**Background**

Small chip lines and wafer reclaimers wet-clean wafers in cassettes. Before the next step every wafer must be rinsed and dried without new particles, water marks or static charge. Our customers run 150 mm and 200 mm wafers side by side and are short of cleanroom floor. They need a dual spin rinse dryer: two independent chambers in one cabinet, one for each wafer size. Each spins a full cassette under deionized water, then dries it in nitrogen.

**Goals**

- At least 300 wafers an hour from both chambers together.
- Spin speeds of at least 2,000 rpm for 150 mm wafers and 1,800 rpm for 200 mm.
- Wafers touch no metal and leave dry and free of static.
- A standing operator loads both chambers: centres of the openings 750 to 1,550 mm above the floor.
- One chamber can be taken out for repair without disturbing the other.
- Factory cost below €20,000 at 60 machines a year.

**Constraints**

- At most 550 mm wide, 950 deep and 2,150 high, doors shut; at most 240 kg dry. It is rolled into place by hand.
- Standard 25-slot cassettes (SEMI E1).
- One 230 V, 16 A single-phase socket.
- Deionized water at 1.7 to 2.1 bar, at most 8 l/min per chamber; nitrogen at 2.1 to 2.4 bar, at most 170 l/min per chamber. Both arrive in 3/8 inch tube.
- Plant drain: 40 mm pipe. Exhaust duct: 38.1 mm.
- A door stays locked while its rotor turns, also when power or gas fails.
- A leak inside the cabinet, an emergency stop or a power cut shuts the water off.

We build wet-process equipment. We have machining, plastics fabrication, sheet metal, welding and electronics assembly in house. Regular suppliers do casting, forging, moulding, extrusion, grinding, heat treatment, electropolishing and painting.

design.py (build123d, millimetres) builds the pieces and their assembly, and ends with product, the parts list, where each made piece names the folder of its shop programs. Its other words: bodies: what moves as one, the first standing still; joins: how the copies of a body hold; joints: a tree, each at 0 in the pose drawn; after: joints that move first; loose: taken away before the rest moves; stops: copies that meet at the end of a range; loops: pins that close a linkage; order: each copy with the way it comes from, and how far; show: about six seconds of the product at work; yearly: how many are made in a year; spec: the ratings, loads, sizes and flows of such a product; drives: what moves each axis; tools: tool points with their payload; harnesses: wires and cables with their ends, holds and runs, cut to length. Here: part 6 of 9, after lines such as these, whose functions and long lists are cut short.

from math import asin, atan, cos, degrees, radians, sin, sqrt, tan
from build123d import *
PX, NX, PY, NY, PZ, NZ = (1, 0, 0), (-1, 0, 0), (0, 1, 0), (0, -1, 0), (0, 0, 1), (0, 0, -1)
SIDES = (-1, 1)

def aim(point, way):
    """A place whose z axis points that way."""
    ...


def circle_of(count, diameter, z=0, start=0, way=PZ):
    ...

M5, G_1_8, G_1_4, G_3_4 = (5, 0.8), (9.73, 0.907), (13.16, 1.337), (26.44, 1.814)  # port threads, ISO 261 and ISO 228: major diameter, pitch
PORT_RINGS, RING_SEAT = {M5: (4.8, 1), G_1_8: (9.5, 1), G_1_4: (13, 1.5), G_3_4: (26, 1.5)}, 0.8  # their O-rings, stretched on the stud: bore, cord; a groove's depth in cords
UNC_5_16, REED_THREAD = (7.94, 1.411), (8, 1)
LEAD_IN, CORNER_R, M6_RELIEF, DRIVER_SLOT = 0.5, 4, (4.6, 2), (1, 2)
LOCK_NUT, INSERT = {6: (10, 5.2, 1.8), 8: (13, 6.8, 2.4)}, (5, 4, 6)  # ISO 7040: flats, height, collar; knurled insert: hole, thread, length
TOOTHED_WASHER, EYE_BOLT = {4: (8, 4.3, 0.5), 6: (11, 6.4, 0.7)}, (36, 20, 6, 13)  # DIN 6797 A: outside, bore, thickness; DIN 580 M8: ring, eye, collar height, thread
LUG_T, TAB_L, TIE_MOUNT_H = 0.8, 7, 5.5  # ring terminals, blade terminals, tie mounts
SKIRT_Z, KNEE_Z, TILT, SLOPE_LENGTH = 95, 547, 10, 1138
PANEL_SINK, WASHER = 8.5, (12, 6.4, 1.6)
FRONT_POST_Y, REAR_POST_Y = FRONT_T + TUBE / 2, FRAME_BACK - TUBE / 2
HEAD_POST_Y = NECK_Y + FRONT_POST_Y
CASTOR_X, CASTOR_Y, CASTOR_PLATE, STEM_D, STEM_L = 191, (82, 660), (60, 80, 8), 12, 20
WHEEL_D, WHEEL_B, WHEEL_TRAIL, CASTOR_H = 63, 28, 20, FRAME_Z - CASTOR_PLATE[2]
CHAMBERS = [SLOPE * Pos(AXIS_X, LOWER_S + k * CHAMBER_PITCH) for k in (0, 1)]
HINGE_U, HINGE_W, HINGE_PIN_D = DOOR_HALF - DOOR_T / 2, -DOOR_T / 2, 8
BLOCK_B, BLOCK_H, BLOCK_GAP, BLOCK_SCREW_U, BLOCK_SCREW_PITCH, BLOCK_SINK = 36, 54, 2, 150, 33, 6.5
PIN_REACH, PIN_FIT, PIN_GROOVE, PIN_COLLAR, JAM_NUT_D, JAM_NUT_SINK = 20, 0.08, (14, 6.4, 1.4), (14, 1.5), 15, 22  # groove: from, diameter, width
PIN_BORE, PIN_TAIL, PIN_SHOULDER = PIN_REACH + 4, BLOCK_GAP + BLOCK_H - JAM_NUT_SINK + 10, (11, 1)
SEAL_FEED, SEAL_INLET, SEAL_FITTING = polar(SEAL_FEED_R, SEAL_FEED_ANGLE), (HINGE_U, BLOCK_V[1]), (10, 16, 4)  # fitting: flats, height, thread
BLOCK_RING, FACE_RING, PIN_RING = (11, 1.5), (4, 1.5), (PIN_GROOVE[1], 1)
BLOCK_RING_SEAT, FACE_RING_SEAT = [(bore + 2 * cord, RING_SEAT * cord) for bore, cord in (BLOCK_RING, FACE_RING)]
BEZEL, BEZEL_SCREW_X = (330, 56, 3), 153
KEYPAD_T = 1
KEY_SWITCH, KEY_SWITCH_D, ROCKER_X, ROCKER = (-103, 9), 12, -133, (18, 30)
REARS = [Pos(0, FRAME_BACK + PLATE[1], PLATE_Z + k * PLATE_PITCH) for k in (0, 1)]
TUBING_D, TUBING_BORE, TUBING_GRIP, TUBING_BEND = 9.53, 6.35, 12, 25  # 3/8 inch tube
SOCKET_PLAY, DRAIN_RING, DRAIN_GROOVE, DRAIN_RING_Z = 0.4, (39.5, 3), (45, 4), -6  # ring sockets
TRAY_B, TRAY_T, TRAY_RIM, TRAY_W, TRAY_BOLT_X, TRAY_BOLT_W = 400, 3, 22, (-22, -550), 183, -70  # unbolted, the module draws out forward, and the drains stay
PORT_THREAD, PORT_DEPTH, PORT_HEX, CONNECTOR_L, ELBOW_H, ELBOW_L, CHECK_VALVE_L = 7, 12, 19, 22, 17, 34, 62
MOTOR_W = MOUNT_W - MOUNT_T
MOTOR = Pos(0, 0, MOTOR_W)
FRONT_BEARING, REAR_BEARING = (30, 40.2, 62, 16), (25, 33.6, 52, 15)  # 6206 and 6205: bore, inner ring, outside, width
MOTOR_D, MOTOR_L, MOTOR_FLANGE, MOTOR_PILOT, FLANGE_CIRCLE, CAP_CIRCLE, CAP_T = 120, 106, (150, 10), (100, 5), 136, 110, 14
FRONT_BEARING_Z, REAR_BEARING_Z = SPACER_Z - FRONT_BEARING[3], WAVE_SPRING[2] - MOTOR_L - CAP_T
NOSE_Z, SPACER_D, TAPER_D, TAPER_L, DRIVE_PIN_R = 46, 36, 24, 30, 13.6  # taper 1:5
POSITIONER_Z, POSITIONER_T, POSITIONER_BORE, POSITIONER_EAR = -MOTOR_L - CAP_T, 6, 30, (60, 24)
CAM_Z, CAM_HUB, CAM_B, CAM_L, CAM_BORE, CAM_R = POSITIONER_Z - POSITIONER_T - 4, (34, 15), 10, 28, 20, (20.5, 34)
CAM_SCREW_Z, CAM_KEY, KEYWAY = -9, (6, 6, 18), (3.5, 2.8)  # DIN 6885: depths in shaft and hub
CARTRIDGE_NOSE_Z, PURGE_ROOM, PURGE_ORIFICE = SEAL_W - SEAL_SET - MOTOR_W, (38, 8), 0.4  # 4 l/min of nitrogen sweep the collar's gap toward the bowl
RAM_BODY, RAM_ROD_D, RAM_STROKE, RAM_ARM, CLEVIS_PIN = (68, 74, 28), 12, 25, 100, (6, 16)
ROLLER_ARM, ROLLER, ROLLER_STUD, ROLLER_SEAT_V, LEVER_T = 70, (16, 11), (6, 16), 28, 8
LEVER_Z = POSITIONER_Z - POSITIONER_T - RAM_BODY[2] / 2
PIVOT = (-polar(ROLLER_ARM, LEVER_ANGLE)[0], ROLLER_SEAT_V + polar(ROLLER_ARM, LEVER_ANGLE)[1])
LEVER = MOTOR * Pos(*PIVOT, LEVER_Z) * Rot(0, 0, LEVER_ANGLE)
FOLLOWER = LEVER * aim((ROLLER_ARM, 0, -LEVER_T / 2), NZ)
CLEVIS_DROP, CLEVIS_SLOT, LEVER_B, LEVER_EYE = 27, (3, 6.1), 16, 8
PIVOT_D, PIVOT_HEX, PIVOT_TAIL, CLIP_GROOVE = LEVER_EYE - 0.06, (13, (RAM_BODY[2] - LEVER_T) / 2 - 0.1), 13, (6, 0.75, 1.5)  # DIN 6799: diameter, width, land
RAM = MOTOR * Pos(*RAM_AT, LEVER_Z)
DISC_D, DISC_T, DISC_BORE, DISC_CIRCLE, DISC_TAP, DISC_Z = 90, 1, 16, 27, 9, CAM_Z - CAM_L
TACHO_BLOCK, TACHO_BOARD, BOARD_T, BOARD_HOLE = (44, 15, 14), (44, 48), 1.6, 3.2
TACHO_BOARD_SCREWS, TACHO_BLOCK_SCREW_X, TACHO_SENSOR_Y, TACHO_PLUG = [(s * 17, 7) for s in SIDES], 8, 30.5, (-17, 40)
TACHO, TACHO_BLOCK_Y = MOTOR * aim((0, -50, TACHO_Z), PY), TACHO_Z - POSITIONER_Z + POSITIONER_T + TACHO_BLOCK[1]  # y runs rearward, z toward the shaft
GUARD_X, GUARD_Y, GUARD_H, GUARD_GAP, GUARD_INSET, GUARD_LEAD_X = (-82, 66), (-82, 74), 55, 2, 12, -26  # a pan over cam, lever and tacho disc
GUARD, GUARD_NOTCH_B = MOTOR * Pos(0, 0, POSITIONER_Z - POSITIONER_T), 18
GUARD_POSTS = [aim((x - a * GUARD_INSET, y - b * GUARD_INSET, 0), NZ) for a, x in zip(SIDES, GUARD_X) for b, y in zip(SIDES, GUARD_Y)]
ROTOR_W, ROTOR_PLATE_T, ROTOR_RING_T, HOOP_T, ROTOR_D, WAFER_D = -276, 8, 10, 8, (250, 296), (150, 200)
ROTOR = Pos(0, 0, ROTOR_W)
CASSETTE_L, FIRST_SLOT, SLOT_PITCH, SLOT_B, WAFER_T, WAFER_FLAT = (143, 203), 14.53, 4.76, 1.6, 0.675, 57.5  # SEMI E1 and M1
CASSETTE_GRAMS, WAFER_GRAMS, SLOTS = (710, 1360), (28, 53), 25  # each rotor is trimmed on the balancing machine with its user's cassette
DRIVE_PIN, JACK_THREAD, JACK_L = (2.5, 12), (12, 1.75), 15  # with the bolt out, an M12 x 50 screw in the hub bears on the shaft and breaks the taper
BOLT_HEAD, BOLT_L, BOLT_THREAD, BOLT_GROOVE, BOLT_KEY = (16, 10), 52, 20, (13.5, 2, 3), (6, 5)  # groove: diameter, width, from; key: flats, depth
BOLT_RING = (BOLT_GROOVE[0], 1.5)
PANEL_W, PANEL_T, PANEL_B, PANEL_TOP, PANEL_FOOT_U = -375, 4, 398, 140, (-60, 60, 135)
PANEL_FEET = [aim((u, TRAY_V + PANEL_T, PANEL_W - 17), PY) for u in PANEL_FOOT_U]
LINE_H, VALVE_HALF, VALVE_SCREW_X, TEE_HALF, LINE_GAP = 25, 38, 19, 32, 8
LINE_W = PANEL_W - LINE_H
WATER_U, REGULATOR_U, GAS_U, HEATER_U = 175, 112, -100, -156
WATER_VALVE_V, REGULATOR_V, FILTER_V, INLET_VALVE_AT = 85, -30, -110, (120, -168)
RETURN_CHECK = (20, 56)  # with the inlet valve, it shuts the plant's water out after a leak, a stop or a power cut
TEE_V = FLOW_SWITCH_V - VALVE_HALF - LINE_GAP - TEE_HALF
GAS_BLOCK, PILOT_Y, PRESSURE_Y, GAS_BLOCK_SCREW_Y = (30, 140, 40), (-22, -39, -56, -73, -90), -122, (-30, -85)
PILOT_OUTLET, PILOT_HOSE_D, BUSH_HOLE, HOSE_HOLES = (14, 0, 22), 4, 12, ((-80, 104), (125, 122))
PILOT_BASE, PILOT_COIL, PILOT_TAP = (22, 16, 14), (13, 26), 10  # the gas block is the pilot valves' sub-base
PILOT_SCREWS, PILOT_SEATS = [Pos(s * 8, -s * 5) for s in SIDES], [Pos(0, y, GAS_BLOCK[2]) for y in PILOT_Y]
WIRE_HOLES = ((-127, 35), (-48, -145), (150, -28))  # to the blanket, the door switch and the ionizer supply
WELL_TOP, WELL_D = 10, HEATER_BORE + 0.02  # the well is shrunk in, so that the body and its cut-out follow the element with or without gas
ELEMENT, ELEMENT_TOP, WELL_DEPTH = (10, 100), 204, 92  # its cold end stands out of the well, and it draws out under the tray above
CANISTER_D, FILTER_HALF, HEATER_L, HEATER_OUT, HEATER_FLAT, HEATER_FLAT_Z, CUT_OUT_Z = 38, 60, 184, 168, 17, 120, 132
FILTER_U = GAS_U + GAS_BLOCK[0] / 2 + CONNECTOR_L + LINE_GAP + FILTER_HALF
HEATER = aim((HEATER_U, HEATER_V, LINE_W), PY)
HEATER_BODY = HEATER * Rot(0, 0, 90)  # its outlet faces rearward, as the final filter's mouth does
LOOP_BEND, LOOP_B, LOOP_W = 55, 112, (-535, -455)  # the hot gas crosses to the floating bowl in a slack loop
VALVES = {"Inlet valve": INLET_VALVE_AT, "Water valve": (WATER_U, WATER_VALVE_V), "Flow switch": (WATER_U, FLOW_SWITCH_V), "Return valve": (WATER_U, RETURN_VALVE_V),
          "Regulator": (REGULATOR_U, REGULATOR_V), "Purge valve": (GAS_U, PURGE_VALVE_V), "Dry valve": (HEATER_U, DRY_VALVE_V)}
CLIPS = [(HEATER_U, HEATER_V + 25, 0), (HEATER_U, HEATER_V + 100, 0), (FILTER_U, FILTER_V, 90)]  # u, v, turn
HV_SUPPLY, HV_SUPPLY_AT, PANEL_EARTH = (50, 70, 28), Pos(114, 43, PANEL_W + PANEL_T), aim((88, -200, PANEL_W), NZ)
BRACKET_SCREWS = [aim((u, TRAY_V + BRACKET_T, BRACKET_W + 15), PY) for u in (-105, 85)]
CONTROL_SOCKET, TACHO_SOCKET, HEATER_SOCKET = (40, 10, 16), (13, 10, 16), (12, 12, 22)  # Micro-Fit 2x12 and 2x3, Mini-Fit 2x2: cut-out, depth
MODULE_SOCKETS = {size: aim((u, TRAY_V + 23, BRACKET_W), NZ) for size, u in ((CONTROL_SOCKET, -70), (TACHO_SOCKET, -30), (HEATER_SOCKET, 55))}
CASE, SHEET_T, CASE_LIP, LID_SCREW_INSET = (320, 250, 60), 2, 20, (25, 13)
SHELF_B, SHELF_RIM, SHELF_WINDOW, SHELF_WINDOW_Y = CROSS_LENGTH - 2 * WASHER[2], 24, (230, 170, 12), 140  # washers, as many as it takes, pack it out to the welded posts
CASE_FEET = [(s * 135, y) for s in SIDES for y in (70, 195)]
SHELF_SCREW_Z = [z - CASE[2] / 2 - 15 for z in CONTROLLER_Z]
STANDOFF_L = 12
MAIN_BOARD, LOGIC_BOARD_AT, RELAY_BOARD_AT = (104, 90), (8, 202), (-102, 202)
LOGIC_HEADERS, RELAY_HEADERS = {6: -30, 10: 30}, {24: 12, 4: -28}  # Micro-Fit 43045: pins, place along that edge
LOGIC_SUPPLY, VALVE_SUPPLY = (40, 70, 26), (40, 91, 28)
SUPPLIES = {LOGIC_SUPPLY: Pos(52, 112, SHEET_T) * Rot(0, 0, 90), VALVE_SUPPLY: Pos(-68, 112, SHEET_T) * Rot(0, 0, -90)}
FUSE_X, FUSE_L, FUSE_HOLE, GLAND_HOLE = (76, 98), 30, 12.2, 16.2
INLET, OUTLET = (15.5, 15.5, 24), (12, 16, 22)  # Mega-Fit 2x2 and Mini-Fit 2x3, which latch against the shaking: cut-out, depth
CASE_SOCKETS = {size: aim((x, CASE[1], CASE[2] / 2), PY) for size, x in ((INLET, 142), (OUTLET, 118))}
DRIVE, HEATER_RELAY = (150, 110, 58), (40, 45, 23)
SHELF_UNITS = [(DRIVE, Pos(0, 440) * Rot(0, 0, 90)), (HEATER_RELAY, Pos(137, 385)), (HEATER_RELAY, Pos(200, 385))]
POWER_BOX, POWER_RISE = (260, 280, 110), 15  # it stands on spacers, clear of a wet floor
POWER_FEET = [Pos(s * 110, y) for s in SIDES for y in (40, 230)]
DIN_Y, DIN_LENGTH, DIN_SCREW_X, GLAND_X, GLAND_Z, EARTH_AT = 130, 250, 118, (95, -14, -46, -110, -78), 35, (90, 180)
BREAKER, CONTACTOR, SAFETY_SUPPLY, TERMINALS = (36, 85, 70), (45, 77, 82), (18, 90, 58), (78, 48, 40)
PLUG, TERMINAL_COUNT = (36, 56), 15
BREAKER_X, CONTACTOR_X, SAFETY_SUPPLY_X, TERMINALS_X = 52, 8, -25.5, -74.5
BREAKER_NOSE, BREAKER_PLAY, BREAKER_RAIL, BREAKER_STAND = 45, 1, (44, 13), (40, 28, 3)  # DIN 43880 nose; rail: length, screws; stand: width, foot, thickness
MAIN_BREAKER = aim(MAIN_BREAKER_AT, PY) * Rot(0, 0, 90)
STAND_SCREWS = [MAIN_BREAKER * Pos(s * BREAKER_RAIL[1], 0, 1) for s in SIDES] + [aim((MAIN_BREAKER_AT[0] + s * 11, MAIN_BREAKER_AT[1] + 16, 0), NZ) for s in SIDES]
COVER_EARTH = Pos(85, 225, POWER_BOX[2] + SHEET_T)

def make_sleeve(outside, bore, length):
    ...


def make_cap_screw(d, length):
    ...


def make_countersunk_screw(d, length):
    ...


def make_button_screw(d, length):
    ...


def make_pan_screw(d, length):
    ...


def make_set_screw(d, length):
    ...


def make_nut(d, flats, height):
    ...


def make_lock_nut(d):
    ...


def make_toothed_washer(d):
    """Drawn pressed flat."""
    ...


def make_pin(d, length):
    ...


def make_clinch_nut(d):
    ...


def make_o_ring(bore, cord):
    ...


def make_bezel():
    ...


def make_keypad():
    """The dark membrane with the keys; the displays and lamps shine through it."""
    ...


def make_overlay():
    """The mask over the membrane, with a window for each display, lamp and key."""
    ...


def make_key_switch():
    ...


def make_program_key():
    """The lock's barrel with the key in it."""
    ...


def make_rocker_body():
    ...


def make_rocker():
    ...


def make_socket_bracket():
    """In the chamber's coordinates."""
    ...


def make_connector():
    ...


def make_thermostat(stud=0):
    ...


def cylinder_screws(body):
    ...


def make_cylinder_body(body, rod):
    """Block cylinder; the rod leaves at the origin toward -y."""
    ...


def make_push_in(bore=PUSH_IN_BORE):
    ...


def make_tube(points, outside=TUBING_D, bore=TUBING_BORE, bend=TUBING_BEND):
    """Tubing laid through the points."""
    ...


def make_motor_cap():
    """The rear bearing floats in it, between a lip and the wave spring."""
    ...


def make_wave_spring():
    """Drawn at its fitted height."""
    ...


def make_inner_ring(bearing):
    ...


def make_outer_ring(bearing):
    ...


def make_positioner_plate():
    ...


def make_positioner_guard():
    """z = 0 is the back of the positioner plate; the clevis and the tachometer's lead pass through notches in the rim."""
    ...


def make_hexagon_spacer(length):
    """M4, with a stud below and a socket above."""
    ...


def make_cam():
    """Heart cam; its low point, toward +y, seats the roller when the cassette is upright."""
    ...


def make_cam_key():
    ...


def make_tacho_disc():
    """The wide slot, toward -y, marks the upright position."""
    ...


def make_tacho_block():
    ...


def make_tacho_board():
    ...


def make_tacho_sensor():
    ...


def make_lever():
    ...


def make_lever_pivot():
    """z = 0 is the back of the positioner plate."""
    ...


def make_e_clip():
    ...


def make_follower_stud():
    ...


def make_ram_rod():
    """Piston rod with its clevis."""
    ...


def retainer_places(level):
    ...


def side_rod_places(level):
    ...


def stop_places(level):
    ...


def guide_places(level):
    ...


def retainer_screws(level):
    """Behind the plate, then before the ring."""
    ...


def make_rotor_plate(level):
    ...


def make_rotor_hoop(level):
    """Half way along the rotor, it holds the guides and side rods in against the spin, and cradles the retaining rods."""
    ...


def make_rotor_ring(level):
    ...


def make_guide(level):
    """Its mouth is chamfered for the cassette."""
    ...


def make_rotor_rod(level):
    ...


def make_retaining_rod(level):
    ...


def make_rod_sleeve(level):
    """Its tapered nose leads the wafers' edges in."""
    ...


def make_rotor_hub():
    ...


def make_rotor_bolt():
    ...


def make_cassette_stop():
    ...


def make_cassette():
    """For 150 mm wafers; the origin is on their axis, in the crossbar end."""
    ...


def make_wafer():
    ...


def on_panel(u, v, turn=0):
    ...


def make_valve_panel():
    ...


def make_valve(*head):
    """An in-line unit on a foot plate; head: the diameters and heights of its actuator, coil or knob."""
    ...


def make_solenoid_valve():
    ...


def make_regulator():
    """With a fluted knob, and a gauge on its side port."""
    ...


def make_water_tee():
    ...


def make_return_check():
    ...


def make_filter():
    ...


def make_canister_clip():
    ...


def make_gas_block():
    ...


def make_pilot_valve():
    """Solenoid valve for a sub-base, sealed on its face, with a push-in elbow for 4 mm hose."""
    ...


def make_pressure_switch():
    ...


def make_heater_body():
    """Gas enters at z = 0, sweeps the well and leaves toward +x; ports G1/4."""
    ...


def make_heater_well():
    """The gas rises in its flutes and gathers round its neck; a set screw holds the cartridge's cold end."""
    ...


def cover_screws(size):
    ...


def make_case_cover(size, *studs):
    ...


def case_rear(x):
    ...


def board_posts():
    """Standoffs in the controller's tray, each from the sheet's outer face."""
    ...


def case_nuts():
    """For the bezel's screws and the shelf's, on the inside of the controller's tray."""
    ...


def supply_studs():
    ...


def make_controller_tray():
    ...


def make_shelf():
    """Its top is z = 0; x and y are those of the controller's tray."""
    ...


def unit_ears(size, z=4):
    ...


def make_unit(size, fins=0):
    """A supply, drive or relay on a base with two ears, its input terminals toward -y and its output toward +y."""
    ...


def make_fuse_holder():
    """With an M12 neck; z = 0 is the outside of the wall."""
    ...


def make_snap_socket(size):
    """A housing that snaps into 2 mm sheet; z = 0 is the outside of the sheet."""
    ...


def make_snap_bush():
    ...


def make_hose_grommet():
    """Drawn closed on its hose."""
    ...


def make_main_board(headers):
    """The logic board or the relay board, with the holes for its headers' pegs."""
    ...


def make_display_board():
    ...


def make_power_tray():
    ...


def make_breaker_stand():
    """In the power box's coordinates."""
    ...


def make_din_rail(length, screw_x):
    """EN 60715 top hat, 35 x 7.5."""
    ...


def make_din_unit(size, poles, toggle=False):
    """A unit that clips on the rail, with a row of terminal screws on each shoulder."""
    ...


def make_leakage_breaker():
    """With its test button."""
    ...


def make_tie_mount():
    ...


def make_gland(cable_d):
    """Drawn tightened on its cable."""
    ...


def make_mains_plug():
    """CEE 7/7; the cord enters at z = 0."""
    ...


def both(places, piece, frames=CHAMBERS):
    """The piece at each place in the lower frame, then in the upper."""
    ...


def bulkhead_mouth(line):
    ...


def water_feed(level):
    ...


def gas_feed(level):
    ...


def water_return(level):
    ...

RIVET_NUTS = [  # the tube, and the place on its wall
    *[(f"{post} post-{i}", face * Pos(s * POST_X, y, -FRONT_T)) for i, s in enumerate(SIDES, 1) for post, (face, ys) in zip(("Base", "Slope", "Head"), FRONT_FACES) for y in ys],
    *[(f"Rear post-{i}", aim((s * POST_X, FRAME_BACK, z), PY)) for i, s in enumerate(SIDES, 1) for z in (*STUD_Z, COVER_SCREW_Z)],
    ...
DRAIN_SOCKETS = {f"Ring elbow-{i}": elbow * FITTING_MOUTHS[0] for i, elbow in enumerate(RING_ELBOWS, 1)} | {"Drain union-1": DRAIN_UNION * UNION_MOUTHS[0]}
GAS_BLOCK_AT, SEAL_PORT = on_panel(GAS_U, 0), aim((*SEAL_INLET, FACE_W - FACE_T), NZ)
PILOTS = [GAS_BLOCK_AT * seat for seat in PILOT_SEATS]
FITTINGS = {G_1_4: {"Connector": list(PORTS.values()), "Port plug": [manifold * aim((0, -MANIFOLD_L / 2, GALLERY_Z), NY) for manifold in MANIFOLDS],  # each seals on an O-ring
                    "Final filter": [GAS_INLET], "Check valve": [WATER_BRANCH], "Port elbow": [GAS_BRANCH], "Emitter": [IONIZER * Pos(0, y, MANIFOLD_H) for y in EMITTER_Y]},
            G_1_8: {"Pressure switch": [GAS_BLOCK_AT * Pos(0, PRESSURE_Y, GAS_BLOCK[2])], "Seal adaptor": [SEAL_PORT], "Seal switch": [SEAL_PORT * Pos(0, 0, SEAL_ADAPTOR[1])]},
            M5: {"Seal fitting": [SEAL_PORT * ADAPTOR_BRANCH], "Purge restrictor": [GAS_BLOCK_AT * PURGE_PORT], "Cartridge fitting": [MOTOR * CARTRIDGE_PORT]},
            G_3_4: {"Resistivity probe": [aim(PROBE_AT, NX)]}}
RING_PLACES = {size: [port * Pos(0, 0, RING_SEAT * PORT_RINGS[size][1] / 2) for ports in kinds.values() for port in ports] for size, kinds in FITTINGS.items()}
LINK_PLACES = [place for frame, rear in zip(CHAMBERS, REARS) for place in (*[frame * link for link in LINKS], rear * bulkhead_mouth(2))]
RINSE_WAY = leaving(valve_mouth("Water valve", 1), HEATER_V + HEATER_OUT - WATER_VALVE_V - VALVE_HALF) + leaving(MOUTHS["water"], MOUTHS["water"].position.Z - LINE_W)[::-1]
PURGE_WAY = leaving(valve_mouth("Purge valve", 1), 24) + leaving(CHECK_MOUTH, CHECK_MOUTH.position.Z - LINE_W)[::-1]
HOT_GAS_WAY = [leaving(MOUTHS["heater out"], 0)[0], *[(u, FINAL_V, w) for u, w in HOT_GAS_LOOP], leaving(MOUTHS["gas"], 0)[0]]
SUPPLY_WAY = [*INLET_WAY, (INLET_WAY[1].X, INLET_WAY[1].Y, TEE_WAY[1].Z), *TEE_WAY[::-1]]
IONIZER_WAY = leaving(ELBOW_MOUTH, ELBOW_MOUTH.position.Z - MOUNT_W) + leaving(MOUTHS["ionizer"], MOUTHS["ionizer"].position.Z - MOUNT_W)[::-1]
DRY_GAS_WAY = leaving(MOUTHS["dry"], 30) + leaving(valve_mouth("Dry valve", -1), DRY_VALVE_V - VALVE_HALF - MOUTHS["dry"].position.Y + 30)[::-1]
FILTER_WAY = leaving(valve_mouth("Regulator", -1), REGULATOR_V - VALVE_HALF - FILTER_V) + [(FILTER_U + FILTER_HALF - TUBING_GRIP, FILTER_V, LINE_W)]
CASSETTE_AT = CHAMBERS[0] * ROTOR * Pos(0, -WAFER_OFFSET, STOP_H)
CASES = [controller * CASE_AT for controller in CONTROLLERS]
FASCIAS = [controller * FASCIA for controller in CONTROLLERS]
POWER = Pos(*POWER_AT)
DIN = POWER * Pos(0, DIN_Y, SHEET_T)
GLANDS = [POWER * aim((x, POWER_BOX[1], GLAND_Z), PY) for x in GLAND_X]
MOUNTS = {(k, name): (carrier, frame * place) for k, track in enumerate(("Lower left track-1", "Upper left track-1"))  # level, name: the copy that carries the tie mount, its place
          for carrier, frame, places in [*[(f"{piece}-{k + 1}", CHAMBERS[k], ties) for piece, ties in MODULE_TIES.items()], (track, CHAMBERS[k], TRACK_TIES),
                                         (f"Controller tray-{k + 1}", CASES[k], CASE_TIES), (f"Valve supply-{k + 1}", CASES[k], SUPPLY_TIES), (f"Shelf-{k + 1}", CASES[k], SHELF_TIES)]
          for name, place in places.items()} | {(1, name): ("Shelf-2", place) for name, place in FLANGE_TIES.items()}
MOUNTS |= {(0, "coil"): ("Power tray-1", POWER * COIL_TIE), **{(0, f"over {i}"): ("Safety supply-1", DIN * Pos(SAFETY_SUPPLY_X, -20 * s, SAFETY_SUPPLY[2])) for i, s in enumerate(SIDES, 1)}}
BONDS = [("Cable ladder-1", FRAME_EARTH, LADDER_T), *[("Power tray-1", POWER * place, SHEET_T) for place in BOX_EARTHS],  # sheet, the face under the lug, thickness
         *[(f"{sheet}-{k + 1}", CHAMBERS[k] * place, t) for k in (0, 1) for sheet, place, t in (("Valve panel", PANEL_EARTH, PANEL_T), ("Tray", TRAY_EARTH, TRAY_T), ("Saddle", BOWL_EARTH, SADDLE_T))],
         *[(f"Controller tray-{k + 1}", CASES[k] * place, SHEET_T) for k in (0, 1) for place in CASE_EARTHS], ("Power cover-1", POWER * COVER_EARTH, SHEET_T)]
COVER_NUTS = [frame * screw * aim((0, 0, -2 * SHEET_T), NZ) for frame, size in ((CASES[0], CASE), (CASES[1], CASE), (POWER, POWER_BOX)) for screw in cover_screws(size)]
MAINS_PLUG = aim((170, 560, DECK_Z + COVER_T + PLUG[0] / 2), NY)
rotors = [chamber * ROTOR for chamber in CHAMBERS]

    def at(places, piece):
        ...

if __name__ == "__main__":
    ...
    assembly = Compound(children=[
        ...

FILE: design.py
        *both(MOTOR * Pos(0, 0, FRONT_BEARING_Z), make_inner_ring(FRONT_BEARING)),  # Front bearing inner ring
        *both(MOTOR * Pos(0, 0, FRONT_BEARING_Z), make_outer_ring(FRONT_BEARING)),  # Front bearing outer ring
        *both(MOTOR * Pos(0, 0, REAR_BEARING_Z), make_inner_ring(REAR_BEARING)),  # Rear bearing inner ring
        *both(MOTOR * Pos(0, 0, REAR_BEARING_Z), make_outer_ring(REAR_BEARING)),  # Rear bearing outer ring
        *both(MOTOR * aim((0, 0, REAR_BEARING_Z), NZ), make_wave_spring()),  # Wave spring
        *both(MOTOR * Pos(0, 0, -MOTOR_L), make_motor_cap()),  # Motor cap
        *both(MOTOR * Pos(0, 0, POSITIONER_Z), make_positioner_plate()),  # Positioner plate
        *both(circle_of(4, CAP_CIRCLE, MOTOR_W + POSITIONER_Z - POSITIONER_T, 45, NZ), make_cap_screw(5, 30)),  # Motor cap screw
        *both(MOTOR * Pos(0, 0, CAM_Z), make_cam()),  # Cam
        *both(MOTOR * aim((0, KEYWAY[0] - CAM_BORE / 2, CAM_Z - CAM_L / 2), NY), make_cam_key()),  # Cam key
        *both(MOTOR * aim((0, KEYWAY[0] - CAM_BORE / 2 - CAM_KEY[1] - 5, CAM_Z + CAM_SCREW_Z), NY), make_set_screw(4, 5)),  # Cam set screw
        *both(MOTOR * Pos(0, 0, DISC_Z), make_tacho_disc()),  # Tacho disc
        *both(circle_of(2, DISC_CIRCLE, MOTOR_W + DISC_Z - DISC_T, 0, NZ), make_pan_screw(3, 6)),  # Disc screw
        *both(TACHO, make_tacho_block()),  # Tacho block
        *both([TACHO * aim((s * TACHO_BLOCK_SCREW_X, TACHO_BLOCK_Y, -TACHO_BLOCK[2] / 2), PY) for s in SIDES], make_cap_screw(4, 20)),  # Tacho block screw
        *both(TACHO, make_tacho_board()),  # Tacho board
        *both([TACHO * Pos(*p, BOARD_T) for p in TACHO_BOARD_SCREWS], make_pan_screw(3, 8)),  # Tacho board screw
        *both(TACHO * Pos(0, TACHO_SENSOR_Y, BOARD_T), make_tacho_sensor()),  # Tacho sensor
        *both(MOTOR * aim((*PIVOT, POSITIONER_Z - POSITIONER_T), NZ), make_lever_pivot()),  # Lever pivot
        *both(MOTOR * Pos(*PIVOT, POSITIONER_Z), make_lock_nut(6)),  # Pivot nut
        *both(LEVER, make_lever()),  # Lever
        *both(MOTOR * aim((*PIVOT, LEVER_Z - LEVER_T / 2 - 0.1), NZ), make_e_clip()),  # Lever clip
        *both(FOLLOWER, make_follower_stud()),  # Follower stud
        *both(FOLLOWER * Pos(0, 0, 0.6), make_sleeve(ROLLER[0], 8.1, ROLLER[1] - 0.1)),  # Follower roller
        *both(LEVER * Pos(ROLLER_ARM, 0, LEVER_T / 2), make_lock_nut(6)),  # Follower nut
        *both(RAM, make_cylinder_body(RAM_BODY, RAM_ROD_D)),  # Positioner cylinder
        *both(RAM, make_ram_rod()),  # Positioner rod
        *both(RAM * Pos(0, -CLEVIS_DROP, -CLEVIS_PIN[1] / 2), make_pin(*CLEVIS_PIN)),  # Clevis pin
        *both([RAM * place for place in cylinder_screws(RAM_BODY)], make_cap_screw(4, 30)),  # Positioner screw
        *both([GUARD * post for post in GUARD_POSTS], make_hexagon_spacer(GUARD_H)),  # Guard post
        *both(GUARD, make_positioner_guard()),  # Positioner guard
        *both([GUARD * post * Pos(0, 0, GUARD_H + SHEET_T) for post in GUARD_POSTS], make_pan_screw(4, 8)),  # Guard screw

        *both(ROTOR, make_rotor_hub()),  # Rotor hub
        *both(ROTOR * aim((0, DRIVE_PIN_R, -ROTOR_PLATE_T), NZ), make_pin(*DRIVE_PIN)),  # Drive pin
        *both(ROTOR * Pos(0, 0, -BOLT_HEAD[1]), make_rotor_bolt()),  # Rotor bolt
        *both(ROTOR * Pos(0, 0, BOLT_GROOVE[2] + BOLT_GROOVE[1] / 2 - BOLT_HEAD[1]), make_o_ring(*BOLT_RING)),  # Bolt O-ring
        *at([rotors[k] * Pos(*p) for k in (0, 1) for p in stop_places(k)], make_cassette_stop()),  # Cassette stop
        *at([rotors[k] * place for k in (0, 1) for place in retainer_screws(k)[:2]], make_countersunk_screw(5, 20)),  # Rod screw
        *at([rotors[k] * place for k in (0, 1) for place in retainer_screws(k)[2:]], make_button_screw(5, 20)),  # Ring screw
        rotors[0] * make_rotor_plate(0),  # Lower rotor plate-1
        rotors[0] * Pos(0, 0, CASSETTE_L[0]) * make_rotor_ring(0),  # Lower rotor ring-1
        rotors[0] * Pos(0, 0, CASSETTE_L[0] / 2) * make_rotor_hoop(0),  # Lower rotor hoop-1
        *both(guide_places(0), make_guide(0), rotors[:1]),  # Lower guide
        *both([Pos(*p) for p in side_rod_places(0)], make_rotor_rod(0), rotors[:1]),  # Lower rotor rod
        *both([Pos(*p) for p in retainer_places(0)], make_retaining_rod(0), rotors[:1]),  # Lower retaining rod
        *both([Pos(*p) for p in retainer_places(0)], make_rod_sleeve(0), rotors[:1]),  # Lower rod sleeve
        rotors[1] * make_rotor_plate(1),  # Upper rotor plate-1
        rotors[1] * Pos(0, 0, CASSETTE_L[1]) * make_rotor_ring(1),  # Upper rotor ring-1
        rotors[1] * Pos(0, 0, CASSETTE_L[1] / 2) * make_rotor_hoop(1),  # Upper rotor hoop-1
        *both(guide_places(1), make_guide(1), rotors[1:]),  # Upper guide
        *both([Pos(*p) for p in side_rod_places(1)], make_rotor_rod(1), rotors[1:]),  # Upper rotor rod
        *both([Pos(*p) for p in retainer_places(1)], make_retaining_rod(1), rotors[1:]),  # Upper retaining rod
        *both([Pos(*p) for p in retainer_places(1)], make_rod_sleeve(1), rotors[1:]),  # Upper rod sleeve
        CASSETTE_AT * make_cassette(),  # Cassette-1
        *at([CASSETTE_AT * Pos(0, 0, FIRST_SLOT + i * SLOT_PITCH - SLOT_B / 2) for i in range(SLOTS)], make_wafer()),  # Wafer

        *both(Pos(0, 0, PANEL_W), make_valve_panel()),  # Valve panel
        *both(PANEL_FEET, make_cap_screw(6, 12)),  # Valve panel screw
        *both([foot * aim((0, 0, -PANEL_T - TRAY_T), NZ) for foot in PANEL_FEET], make_clinch_nut(6)),  # Tray nut
        *both([on_panel(*p) for p in WIRE_HOLES], make_snap_bush()),  # Snap bush
        *both([on_panel(*p) for p in HOSE_HOLES], make_hose_grommet()),  # Hose grommet
        *at(CHAMBERS, make_socket_bracket()),  # Socket bracket
        *both(BRACKET_SCREWS, make_pan_screw(3, 5)),  # Bracket screw
        *both(MODULE_SOCKETS[CONTROL_SOCKET], make_snap_socket(CONTROL_SOCKET)),  # Control socket
        *both(MODULE_SOCKETS[TACHO_SOCKET], make_snap_socket(TACHO_SOCKET)),  # Tacho socket
        *both(MODULE_SOCKETS[HEATER_SOCKET], make_snap_socket(HEATER_SOCKET)),  # Heater socket
        *both(on_panel(*VALVES["Inlet valve"]), make_valve((30, 26), (9, 12))),  # Inlet valve
        *both(on_panel(*VALVES["Water valve"]), make_valve((30, 26), (9, 12))),  # Water valve
        *both(on_panel(*VALVES["Flow switch"]), make_valve((14, 18))),  # Flow switch
        *both(on_panel(*VALVES["Return valve"]), make_valve((12, 12), (22, 10))),  # Return valve
        *both(bulkhead_mouth(2) * Pos(0, 0, LINE_GAP + RETURN_CHECK[1] / 2), make_return_check(), REARS),  # Return check
        *both(on_panel(*VALVES["Regulator"]), make_regulator()),  # Regulator
        *both(on_panel(*VALVES["Purge valve"]), make_solenoid_valve()),  # Purge valve
        *both(on_panel(*VALVES["Dry valve"]), make_solenoid_valve()),  # Dry valve
        *both([on_panel(*p) * Pos(s * VALVE_SCREW_X, 0, 4) for p in VALVES.values() for s in SIDES], make_cap_screw(4, 8)),  # Valve screw
        *both(on_panel(WATER_U, TEE_V) * Pos(0, 0, LINE_H), make_water_tee()),  # Water tee
        *both(aim((FILTER_U, FILTER_V, LINE_W), PX), make_filter()),  # Filter
        *both(GAS_BLOCK_AT, make_gas_block()),  # Gas block
        *both([Pos(GAS_U, y, PANEL_W + PANEL_T) for y in GAS_BLOCK_SCREW_Y], make_cap_screw(5, 12)),  # Gas block screw
        *both(PILOTS, make_pilot_valve()),  # Pilot valve
        *both([pilot * Pos(0, 0, FACE_RING_SEAT[1] / 2) for pilot in PILOTS], make_o_ring(*FACE_RING)),  # Pilot O-ring

        *both([pilot * screw * Pos(0, 0, PILOT_BASE[2]) for pilot in PILOTS for screw in PILOT_SCREWS], make_cap_screw(3, 20)),  # Pilot screw
        *both(FITTINGS[G_1_8]["Pressure switch"], make_pressure_switch()),  # Pressure switch
        *both(FITTINGS[M5]["Purge restrictor"], make_push_in(PURGE_ORIFICE)),  # Purge restrictor
        *both(RING_PLACES[G_1_8], make_o_ring(*PORT_RINGS[G_1_8])),  # Switch O-ring
        *both(HEATER_BODY, make_heater_body()),  # Heater body
        *both(HEATER * Pos(0, 0, HEATER_L), make_heater_well()),  # Heater well
        *both(HEATER * aim((0, 0, ELEMENT_TOP), NZ), make_pin(*ELEMENT)),  # Heater cartridge
        *both(HEATER * aim((0, ELEMENT[0] / 2 + 8, HEATER_L + WELL_TOP / 2), PY), make_set_screw(4, 8)),  # Well screw
        *both(HEATER_BODY * aim((HEATER_FLAT, 0, CUT_OUT_Z), PX), make_thermostat(stud=4)),  # Heater cut-out
        *both([on_panel(*clip) for clip in CLIPS], make_canister_clip()),  # Canister clip
        *both([Pos(u, v, PANEL_W + PANEL_T) for u, v, _ in CLIPS], make_lock_nut(6)),  # Clip nut
        *both(FITTINGS[G_1_4]["Connector"], make_connector()),  # Connector
        *both(RING_PLACES[G_1_4], make_o_ring(*PORT_RINGS[G_1_4])),  # Port O-ring
        *both(Pos(0, 0, -TUBING_GRIP), make_sleeve(TUBING_D, TUBING_BORE, LINE_GAP + 2 * TUBING_GRIP), LINK_PLACES),  # Link tube
        *at(CHAMBERS, make_tube(SUPPLY_WAY)),  # Supply tube
        *at(CHAMBERS, make_tube(RINSE_WAY)),  # Rinse tube
        *at(CHAMBERS, make_tube(PURGE_WAY)),  # Purge tube
        *at(CHAMBERS, make_tube(HOT_GAS_WAY, bend=LOOP_BEND)),  # Hot gas tube
        *at(CHAMBERS, make_tube(IONIZER_WAY)),  # Ionizer tube
        *at(CHAMBERS, make_tube(DRY_GAS_WAY)),  # Dry gas tube
        *at(CHAMBERS, make_tube(FILTER_WAY)),  # Filter tube
        CHAMBERS[0] * make_tube(water_feed(0)),  # Lower water tube-1
        CHAMBERS[1] * make_tube(water_feed(1)),  # Upper water tube-1
        CHAMBERS[0] * make_tube(gas_feed(0)),  # Lower nitrogen tube-1
        CHAMBERS[1] * make_tube(gas_feed(1)),  # Upper nitrogen tube-1
        CHAMBERS[0] * make_tube(water_return(0)),  # Lower return tube-1
        CHAMBERS[1] * make_tube(water_return(1)),  # Upper return tube-1

        *at(CASES, make_shelf()),  # Shelf
        *at([aim((s * (SHELF_B / 2 - SHEET_T), y, z), (-s, 0, 0)) for z in SHELF_SCREW_Z for s in SIDES for y in (HEAD_POST_Y, REAR_POST_Y)], make_cap_screw(6, 16)),  # Shelf screw
        *at([aim((s * SHELF_B / 2, y, z), (s, 0, 0)) for z in SHELF_SCREW_Z for s in SIDES for y in (HEAD_POST_Y, REAR_POST_Y)], make_sleeve(*WASHER)),  # Shelf washer
        *at(CASES, make_controller_tray()),  # Controller tray
        *at(CASES, make_case_cover(CASE)),  # Controller cover
        *both(cover_screws(CASE), make_pan_screw(3, 6), CASES),  # Controller cover screw
        *both([aim((*p, -SHEET_T), NZ) for p in CASE_FEET], make_pan_screw(4, 6), CASES),  # Controller screw
        *at(FASCIAS, make_bezel()),  # Bezel
        *both([Pos(s * BEZEL_SCREW_X, 0) for s in SIDES], make_pan_screw(4, 8), FASCIAS),  # Bezel screw
        *at(FASCIAS, make_keypad()),  # Keypad
        *both(Pos(0, 0, KEYPAD_T), make_overlay(), FASCIAS),  # Overlay
        *both(Pos(*KEY_SWITCH, KEYPAD_T), make_key_switch(), FASCIAS),  # Key switch
        *both(Pos(*KEY_SWITCH, KEYPAD_T), make_program_key(), FASCIAS),  # Program key
        *both(aim((*KEY_SWITCH, -BEZEL[2] - SHEET_T), NZ), make_nut(12, 14, 3), FASCIAS),  # Key switch nut
        *both(Pos(ROCKER_X, 0), make_rocker_body(), FASCIAS),  # Rocker breaker
        *both(Pos(ROCKER_X, 0), make_rocker(), FASCIAS),  # Rocker
        *both(board_posts(), make_sleeve(4.2, 3, STANDOFF_L), CASES),  # Standoff
        *both([post * Pos(0, 0, STANDOFF_L + BOARD_T) for post in board_posts()], make_pan_screw(3, 6), CASES),  # Board screw
        *both(Pos(0, 0, -BEZEL[2] - STANDOFF_L - BOARD_T), make_display_board(), FASCIAS),  # Display board
        *both(Pos(*LOGIC_BOARD_AT, STANDOFF_L), make_main_board(LOGIC_HEADERS), CASES),  # Logic board
        *both(Pos(*RELAY_BOARD_AT, STANDOFF_L), make_main_board(RELAY_HEADERS), CASES),  # Relay board
        *both(case_nuts(), make_clinch_nut(4), CASES),  # Case nut
        *at(COVER_NUTS, make_clinch_nut(3)),  # Cover nut
        *both(SUPPLIES[LOGIC_SUPPLY], make_unit(LOGIC_SUPPLY), CASES),  # Logic supply
        *both(SUPPLIES[VALVE_SUPPLY], make_unit(VALVE_SUPPLY), CASES),  # Valve supply
        *both([stud * Pos(0, 0, -SHEET_T) for stud in supply_studs()], make_pin(4, 12), CASES),  # Case stud
        *both([stud * Pos(0, 0, 4) for stud in supply_studs()], make_nut(4, 7, 3.2), CASES),  # Stud nut
        *both([case_rear(x) for x in FUSE_X], make_fuse_holder(), CASES),  # Fuse holder
        *both([case_rear(x) * aim((0, 0, -SHEET_T), NZ) for x in FUSE_X], make_nut(12, 14, 3), CASES),  # Holder nut
        *both(CASE_SOCKETS[INLET], make_snap_socket(INLET), CASES),  # Mains inlet
        *both(CASE_SOCKETS[OUTLET], make_snap_socket(OUTLET), CASES),  # Load socket
        *both(SHELF_UNITS[0][1], make_unit(DRIVE, fins=12), CASES),  # Motor drive
        *both([place for _, place in SHELF_UNITS[1:]], make_unit(HEATER_RELAY), CASES),  # Heater relay
        *both([place * ear for size, place in SHELF_UNITS for ear in unit_ears(size)], make_pan_screw(4, 8), CASES),  # Unit screw
        *both([place * ear * Rot(180, 0, 0) for size, place in SHELF_UNITS for ear in unit_ears(size, -SHEET_T)], make_clinch_nut(4), CASES),  # Unit nut
        *both(HV_SUPPLY_AT, make_unit(HV_SUPPLY)),  # Ionizer supply
        *both([HV_SUPPLY_AT * ear for ear in unit_ears(HV_SUPPLY)], make_pan_screw(4, 8)),  # Ionizer supply screw

        POWER * make_power_tray(),  # Power tray-1
        POWER * make_case_cover(POWER_BOX, COVER_EARTH),  # Power cover-1
        *at([POWER * place for place in cover_screws(POWER_BOX)], make_pan_screw(3, 6)),  # Power cover screw
        *at([POWER * place * Pos(0, 0, SHEET_T) for place in POWER_FEET], make_pan_screw(4, 8)),  # Power box screw
        *both(POWER_FEET, make_hexagon_spacer(POWER_RISE), [POWER * Pos(0, 0, -POWER_RISE)]),  # Power box spacer
        *both(POWER_FEET, make_sleeve(*INSERT[:2], -INSERT[2]), [POWER * Pos(0, 0, -POWER_RISE)]),  # Floor insert
        DIN * make_din_rail(DIN_LENGTH, DIN_SCREW_X),  # DIN rail-1
        *at([DIN * Pos(s * DIN_SCREW_X, 0, 1) for s in SIDES], make_pan_screw(4, 5)),  # DIN rail screw
        *at([DIN * aim((s * DIN_SCREW_X, 0, -SHEET_T), NZ) for s in SIDES], make_clinch_nut(4)),  # DIN rail nut
        POWER * make_breaker_stand(),  # Breaker stand-1
        POWER * MAIN_BREAKER * make_din_rail(*BREAKER_RAIL),  # Breaker rail-1
        *both(STAND_SCREWS, make_pan_screw(4, 5), [POWER]),  # Stand screw
        POWER * MAIN_BREAKER * make_leakage_breaker(),  # Leakage breaker-1
        DIN * Pos(BREAKER_X, 0) * make_din_unit(BREAKER, 2, toggle=True),  # Breaker-1
        DIN * Pos(CONTACTOR_X, 0) * make_din_unit(CONTACTOR, 6),  # Contactor-1
        DIN * Pos(SAFETY_SUPPLY_X, 0) * make_din_unit(SAFETY_SUPPLY, 2),  # Safety supply-1
        DIN * Pos(TERMINALS_X, 0) * make_din_unit(TERMINALS, TERMINAL_COUNT),  # Terminal row-1
        POWER * Pos(*EARTH_AT) * make_pin(6, 16),  # Earth stud-1
        POWER * Pos(*EARTH_AT, SHEET_T + LUG_T) * make_toothed_washer(6),  # Earth washer-1
        POWER * Pos(*EARTH_AT, SHEET_T + LUG_T + TOOTHED_WASHER[6][2]) * make_nut(6, 10, 5.2),  # Earth nut-1
        *at(GLANDS[:3], make_gland(9)),  # Gland
        GLANDS[3] * make_gland(7),  # Control gland-1
        GLANDS[4] * make_gland(5),  # Interlock gland-1
        *both(aim((0, 0, -SHEET_T), NZ), make_nut(16, 22, 5), GLANDS),  # Gland nut
        *at([place * Pos(0, 0, -t) for _, place, t in BONDS], make_pin(4, 12)),  # Bonding stud
        *at([place * Pos(0, 0, LUG_T) for _, place, _ in BONDS], make_toothed_washer(4)),  # Bonding washer
        *at([place * Pos(0, 0, LUG_T + TOOTHED_WASHER[4][2]) for _, place, _ in BONDS], make_nut(4, 7, 3.2)),  # Bonding nut
        *at([place for _, place in MOUNTS.values()], make_tie_mount()),  # Tie mount
        MAINS_PLUG * make_mains_plug(),  # Mains plug-1
    ])


# ======== The product ========

LEVELS = ("lower", "upper")
OUT, IN = [0, -cos(radians(TILT)), sin(radians(TILT))], [0, cos(radians(TILT)), -sin(radians(TILT))]
UPHILL, DOWNHILL = [0, sin(radians(TILT)), cos(radians(TILT))], [0, -sin(radians(TILT)), -cos(radians(TILT))]
WHITE, GREY, BLACK, MILKY = "#f1f2f6 plastic", "#6d7176 plastic", "#1b1b1d plastic", "#e9e6dc plastic"
STEEL, ALUMINIUM = "stainless steel", "aluminium"


def of(level, name, count=1):
    """The copies of a piece that belong to one chamber."""
    return [f"{name}-{level * count + i + 1}" for i in range(count)]


def every(name, count=1):
    return of(0, name, count)


def spot(place):
    return list(place.position)


def along(place):
    return list(place.z_axis.direction)


def made(material, finish, *names, **words):
    return {name: {"folder": name.lower().replace(" ", "_"), "material": material, "finish": finish, **words} for name in names}


def standard(size, *names):
    return {name: {"bought": size, "finish": STEEL} for name in names}


def bought(what, finish, grams, *threads, **words):
    return {"bought": what, "finish": finish, "grams": grams, **({"threads": list(threads)} if threads else {}), **words}


def thread(size, start, end, male=True, place=Pos()):
    """Along the place's z."""
    return {"male": male, "d": size[0], "pitch": size[1], "from": spot(place * Pos(0, 0, start)), "to": spot(place * Pos(0, 0, end))}


def put(copies, way=None, travel=30, **words):
    return {"put": copies if isinstance(copies, list) else [copies], **({"from": list(way), "travel": travel} if way else {}), **words}


def moves(*legs):
    return [list(Vector(way) * travel) for way, travel in legs]


def group(name, *members):
    return {"group": name, "steps": list(members)}


def joined(kind, base, *copies):
    return [[copy, base, kind] for copy in copies]


def mounts_on(carrier):
    """The steps that stick a copy's tie mounts on."""
    return [put(f"Tie mount-{i}", along(place), 8) for i, (on, place) in enumerate(MOUNTS.values(), 1) if on == carrier]


def studs_in(sheet):
    """The steps that fit a sheet's earth studs, with their lock washers and nuts."""
    return [put(f"Bonding {name}-{i}", place.z_axis.direction * side, 12)
            for i, (on, place, _) in enumerate(BONDS, 1) if on == sheet for name, side in (("stud", -1), ("washer", 1), ("nut", 1))]


def trap(level):
    """Its copies from the stack to the drain box, and the way each comes from."""
    bends = [copy for pair in zip(of(level, "Drain nipple", 3), of(level, "Drain elbow", 3)) for copy in pair]
    return dict(zip(bends + of(level, "Trap pipe") + of(level, "Ring elbow"), (PX, PX, NZ, NZ, PX, PX, PZ, PZ)))


def piped(line):
    return [put(copy, way, 22) for copy, way in line.items()]


def leak_pan(level):
    return [put(of(level, name), way) for name, way in (("Pan bend", PX), ("Leak pan", PZ), ("Duckbill", PZ), ("Leak switch", PZ))]


def drain_rings(*fittings):
    return [put(f"Drain O-ring-{i}", along(mouth), 10) for i, (fitting, mouth) in enumerate(DRAIN_SOCKETS.items(), 1) if fitting in fittings]


def sealed(order):
    """The same steps, with each port's O-ring laid on before its fitting."""
    for step in order:
        if "group" in step:
            yield group(step["group"], *sealed(step["steps"]))
        else:
            first = [RING_OF[copy] for copy in step["put"] if copy in RING_OF]
            yield from [{**step, "put": first}, step] if first else [step]


def rivet_nuts():
    """One step for each side of the frame that they are set from."""
    sides = {}
    for i, (_, place) in enumerate(RIVET_NUTS, 1):
        sides.setdefault(tuple(along(place)), []).append(f"Rivet nut-{i}")
    return [put(copies, path=[[30 * way[0], 0, 0], [0, 60, 0], [0, 0, 300]]) if way[0] else put(copies, way, 20) for way, copies in sides.items()]


BUTTON_THREAD, PORT, SWITCH_PORT = thread((22, 1.5), 0, -32), thread(G_1_4, 0, -PORT_THREAD), thread(G_1_8, 0, -PORT_THREAD)
PUSH_IN_PORT = thread(M5, 0, -SEAL_FITTING[2])
CASTOR_NAME, MOTOR_NAME = "swivel castor 63 x 28 mm, 80 high, 130 kg, M12 stem", "frameless brushless motor 100 x 55, 230 V 370 W, 1.8 N m, with Hall sensors"
LOCK_NAME, RAM_NAME = "pneumatic cylinder 16 x 10, pulling, spring extended, with plug-in reed switch 24 V 0.5 A, rail clip", "flat pneumatic cylinder 32 x 25, oval piston, spring return, with throttle and clevis"
TUBES = {"Link tube": 3, "Supply tube": 15, "Rinse tube": 18, "Purge tube": 28, "Hot gas tube": 32, "Ionizer tube": 17, "Dry gas tube": 14, "Filter tube": 9, "Lower water tube": 36,
         "Upper water tube": 31, "Lower nitrogen tube": 33, "Upper nitrogen tube": 26, "Lower return tube": 27, "Upper return tube": 20}  # grams
RING_NAMES = {M5: "Fitting", G_1_8: "Switch", G_1_4: "Port", G_3_4: "Probe"}
RING_OF = {copy: f"{RING_NAMES[size]} O-ring-{i}" for size, kinds in FITTINGS.items()
           for i, copy in enumerate((copy for k in (0, 1) for name, ports in kinds.items() for copy in of(k, name, len(ports))), 1)}
SIDE_RAILS, CASTOR_NUMBERS = ("Lower side rail", "Middle side rail", "Upper side rail"), (1, 2, 3, 4)
TRACKS = ("Lower left track", "Lower right track", "Upper left track", "Upper right track")

PIECES = {
    **made("stainless steel 304", STEEL, "Bottom rail", "Floor rail", "Foot rail", "Base post", "Slope post", "Head post", "Rear post", *SIDE_RAILS, "Top rail",
           "Cross rail", "Clip rail", "Outlet rail", "Cable ladder", *TRACKS, "Tray stud", "Castor plate", "Foot bush", "Tray", "Tray dam", "Lower tray spout", "Upper tray spout",
           "Socket bracket", "Valve panel", "Shelf", "Tacho disc", "Handle", "Breaker stand"),
    **made("PP", WHITE, "Base panel", "Lower chamber panel", "Upper chamber panel", "Control panel", "Left side panel", "Right side panel", "Top panel", "Floor panel",
           "Middle cover", "Upper cover", "Exhaust socket", "Service plate", "Box floor", "Box top", "Box side", "Probe wall", "Weir", "Box face", "Vent pipe",
           "Inlet spigot", "Outlet spigot", "Door", "Gas way plug", "Magnet cap", "Upper hinge block"),
    **made("PP", WHITE, "Lower hinge block", threads=[{"male": False, "d": 6, "pitch": 1, "from": [0, BLOCK_H / 2, HINGE_W], "to": [0, JAM_NUT_SINK - BLOCK_H / 2, HINGE_W]}]),
    **made("PP", GREY, "Stack pipe", "Drain pipe", "Trap pipe", "Drain nipple", "Stack collar", "Leak pan"),
    **made("acrylic", "clear", "Window"),
    **made("rubber FKM", "black rubber", "Rear seal"),
    **made("silicone", MILKY, "Manifold gasket", "Ionizer gasket"),
    **made("PVDF", MILKY, "Manifold", "Ionizer body"),
    **made("PTFE", "white plastic", "Lower rod sleeve", "Upper rod sleeve"),
    **made("stainless steel 316L", "polished stainless steel", "Face plate", "Bowl ring", "Bowl shell", "Drain channel", "Channel cap", "Bowl back", "Drain stub", "Bowl lug", "Saddle",
           "Manifold pad", "Ionizer pad", "Lower rotor plate", "Lower rotor ring", "Lower guide", "Lower rotor rod", "Upper rotor plate", "Upper rotor ring",
           "Upper guide", "Upper rotor rod", "Lower retaining rod", "Upper retaining rod", "Lower rotor hoop", "Upper rotor hoop", "Cassette stop",
           "Gas block", "Heater body", "Heater well", "Keeper", "Door stay", "Upper hinge pin"),
    **made("stainless steel 316L", "polished stainless steel", "Rotor hub", threads=[thread(JACK_THREAD, -BOLT_HEAD[1], -BOLT_HEAD[1] - JACK_L, male=False)]),
    **made("stainless steel 17-4PH", STEEL, "Lower hinge pin", threads=[thread((6, 1), -PIN_COLLAR[1] - M6_RELIEF[1], -PIN_TAIL)]),
    **made("stainless steel 316L", STEEL, "Rotor bolt", threads=[thread(UNC_5_16, BOLT_THREAD - BOLT_L, -BOLT_L)]),
    **made("stainless steel 17-4PH", STEEL, "Motor shaft", threads=[thread(UNC_5_16, NOSE_Z - TAPER_L - 3, NOSE_Z - TAPER_L - 21, male=False)]),
    **made("stainless steel 17-4PH", STEEL, "Lever pivot", threads=[thread((6, 1), -M6_RELIEF[1], -PIVOT_TAIL)]),
    **made("stainless steel 17-4PH", STEEL, "Shaft spacer", "Cam"),
    **made("aluminium 6061-T6", ALUMINIUM, "Motor mount", "Positioner plate", "Tacho block", "Lever"),
    **made("aluminium 6061-T6", "black anodised aluminium", "Motor cap", "Motor housing"),
    **made("aluminium 5052-H32", ALUMINIUM, "Controller tray", "Controller cover", "Positioner guard"),
    **made("aluminium 5052-H32", "black paint", "Bezel", "Power tray", "Power cover"),
    **made("PET", "#4fb0d2 plastic", "Overlay"),
    **made("FR4", "green", "Tacho board", "Display board", "Logic board", "Relay board"),

    **standard("ISO4762 M3x8", "Socket screw"),
    **standard("ISO4762 M3x16", "Balance screw"),
    **standard("ISO4762 M3x20", "Pilot screw"),
    **standard("ISO4762 M4x8", "Valve screw"),
    **standard("ISO4762 M4x12", "Cartridge screw"),
    **standard("ISO4762 M4x20", "Lock screw", "Tacho block screw"),
    **standard("ISO4762 M4x25", "Window screw"),
    **standard("ISO4762 M4x30", "Positioner screw"),
    **standard("ISO4762 M4x35", "Manifold screw"),
    **standard("ISO4762 M5x12", "Gas block screw"),
    **standard("ISO4762 M5x25", "Hinge screw", "Stay screw"),
    **standard("ISO4762 M5x30", "Motor cap screw"),
    **standard("ISO4762 M6x12", "Valve panel screw", "Stack screw"),
    **standard("ISO4762 M6x16", "Shelf screw", "Tray bolt"),
    **standard("ISO4762 M6x25", "Motor screw"),
    **standard("ISO4762 M6x30", "Panel screw"),
    **standard("ISO4762 M8x10", "Isolator screw"),
    **standard("ISO4762 M8x30", "Mount screw"),
    **standard("ISO10642 M4x16", "Keeper screw"),
    **standard("ISO10642 M4x20", "Handle screw"),
    **standard("ISO10642 M5x20", "Rod screw"),
    **standard("ISO10642 M6x20", "Side screw", "Floor screw", "Cover screw"),
    **standard("ISO10642 M6x25", "Top screw"),
    **standard("ISO7380 M5x20", "Ring screw"),
    **standard("ISO7380 M6x16", "Snubber screw"),
    **standard("ISO7045 M3x5", "Bracket screw"),
    **standard("ISO7045 M3x6", "Disc screw", "Controller cover screw", "Power cover screw", "Board screw"),
    **standard("ISO7045 M3x8", "Tacho board screw"),
    **standard("ISO7045 M4x5", "DIN rail screw", "Stand screw"),
    **standard("ISO7045 M4x6", "Controller screw"),
    **standard("ISO7045 M4x8", "Bezel screw", "Unit screw", "Ionizer supply screw", "Power box screw", "Guard screw"),
    **standard("ISO4026 M4x5", "Cam set screw"),
    **standard("ISO4026 M4x8", "Well screw"),
    **standard("ISO4026 M6x35", "Rear stud"),
    **standard("ISO4032 M4", "Stud nut", "Bonding nut"),
    **standard("ISO4032 M6", "Plate nut", "Earth nut"),
    **standard("ISO4032 M12", "Foot nut"),
    **standard("ISO7040 M6", "Jam nut", "Clip nut", "Pivot nut", "Follower nut"),
    **standard("ISO7040 M8", "Isolator nut"),
    **standard("ISO4035 M14x1.5", "Bulkhead nut"),
    **standard("ISO7089 M6", "Panel washer", "Plate washer", "Shelf washer"),
    **standard("ISO2338 2.5x12", "Drive pin"),
    **standard("ISO2338 6x16", "Clevis pin"),
    **standard("ISO2338 6x24", "Stay pin"),
    **standard("DIN6799 6", "Lever clip"),
    **standard("CLINCH M3", "Cover nut"),
    **standard("CLINCH M4", "Case nut", "Unit nut", "DIN rail nut"),
    **standard("CLINCH M6", "Tray nut"),
    "Floor insert": {"bought": "INSERT M4x6"},
    **standard("STUD M4x12", "Case stud", "Bonding stud"),
    **standard("STUD M6x16", "Earth stud"),
    **standard("MAGNET 6x3", "Door magnet", "Cover magnet"),
    **standard("BEARING 6206", "Front bearing inner ring", "Front bearing outer ring"),
    **standard("BEARING 6205", "Rear bearing inner ring", "Rear bearing outer ring"),
    **{f"{name} O-ring": {"bought": f"ORING {bore}x{cord}", "material": "rubber FKM"}
       for name, (bore, cord) in {"Block": BLOCK_RING, "Window": FACE_RING, "Pilot": FACE_RING, "Pin": PIN_RING, "Bolt": BOLT_RING, **{RING_NAMES[size]: ring for size, ring in PORT_RINGS.items()}}.items()},
    "Drain O-ring": {"bought": f"ORING {DRAIN_RING[0]}x{DRAIN_RING[1]}", "material": "rubber EPDM"},
    **{name: {"bought": "GLAND M16", "finish": BLACK} for name in ("Gland", "Control gland")},

    "Castor stem": bought(CASTOR_NAME, "black paint", 70, thread((STEM_D, 1.75), CASTOR_H, CASTOR_H + STEM_L)),
    "Castor fork": bought(CASTOR_NAME, "black paint", 200),
    "Castor wheel": bought(CASTOR_NAME, BLACK, 95),
    "Levelling foot": bought("levelling foot 50 mm, M12 stem", BLACK, 45),
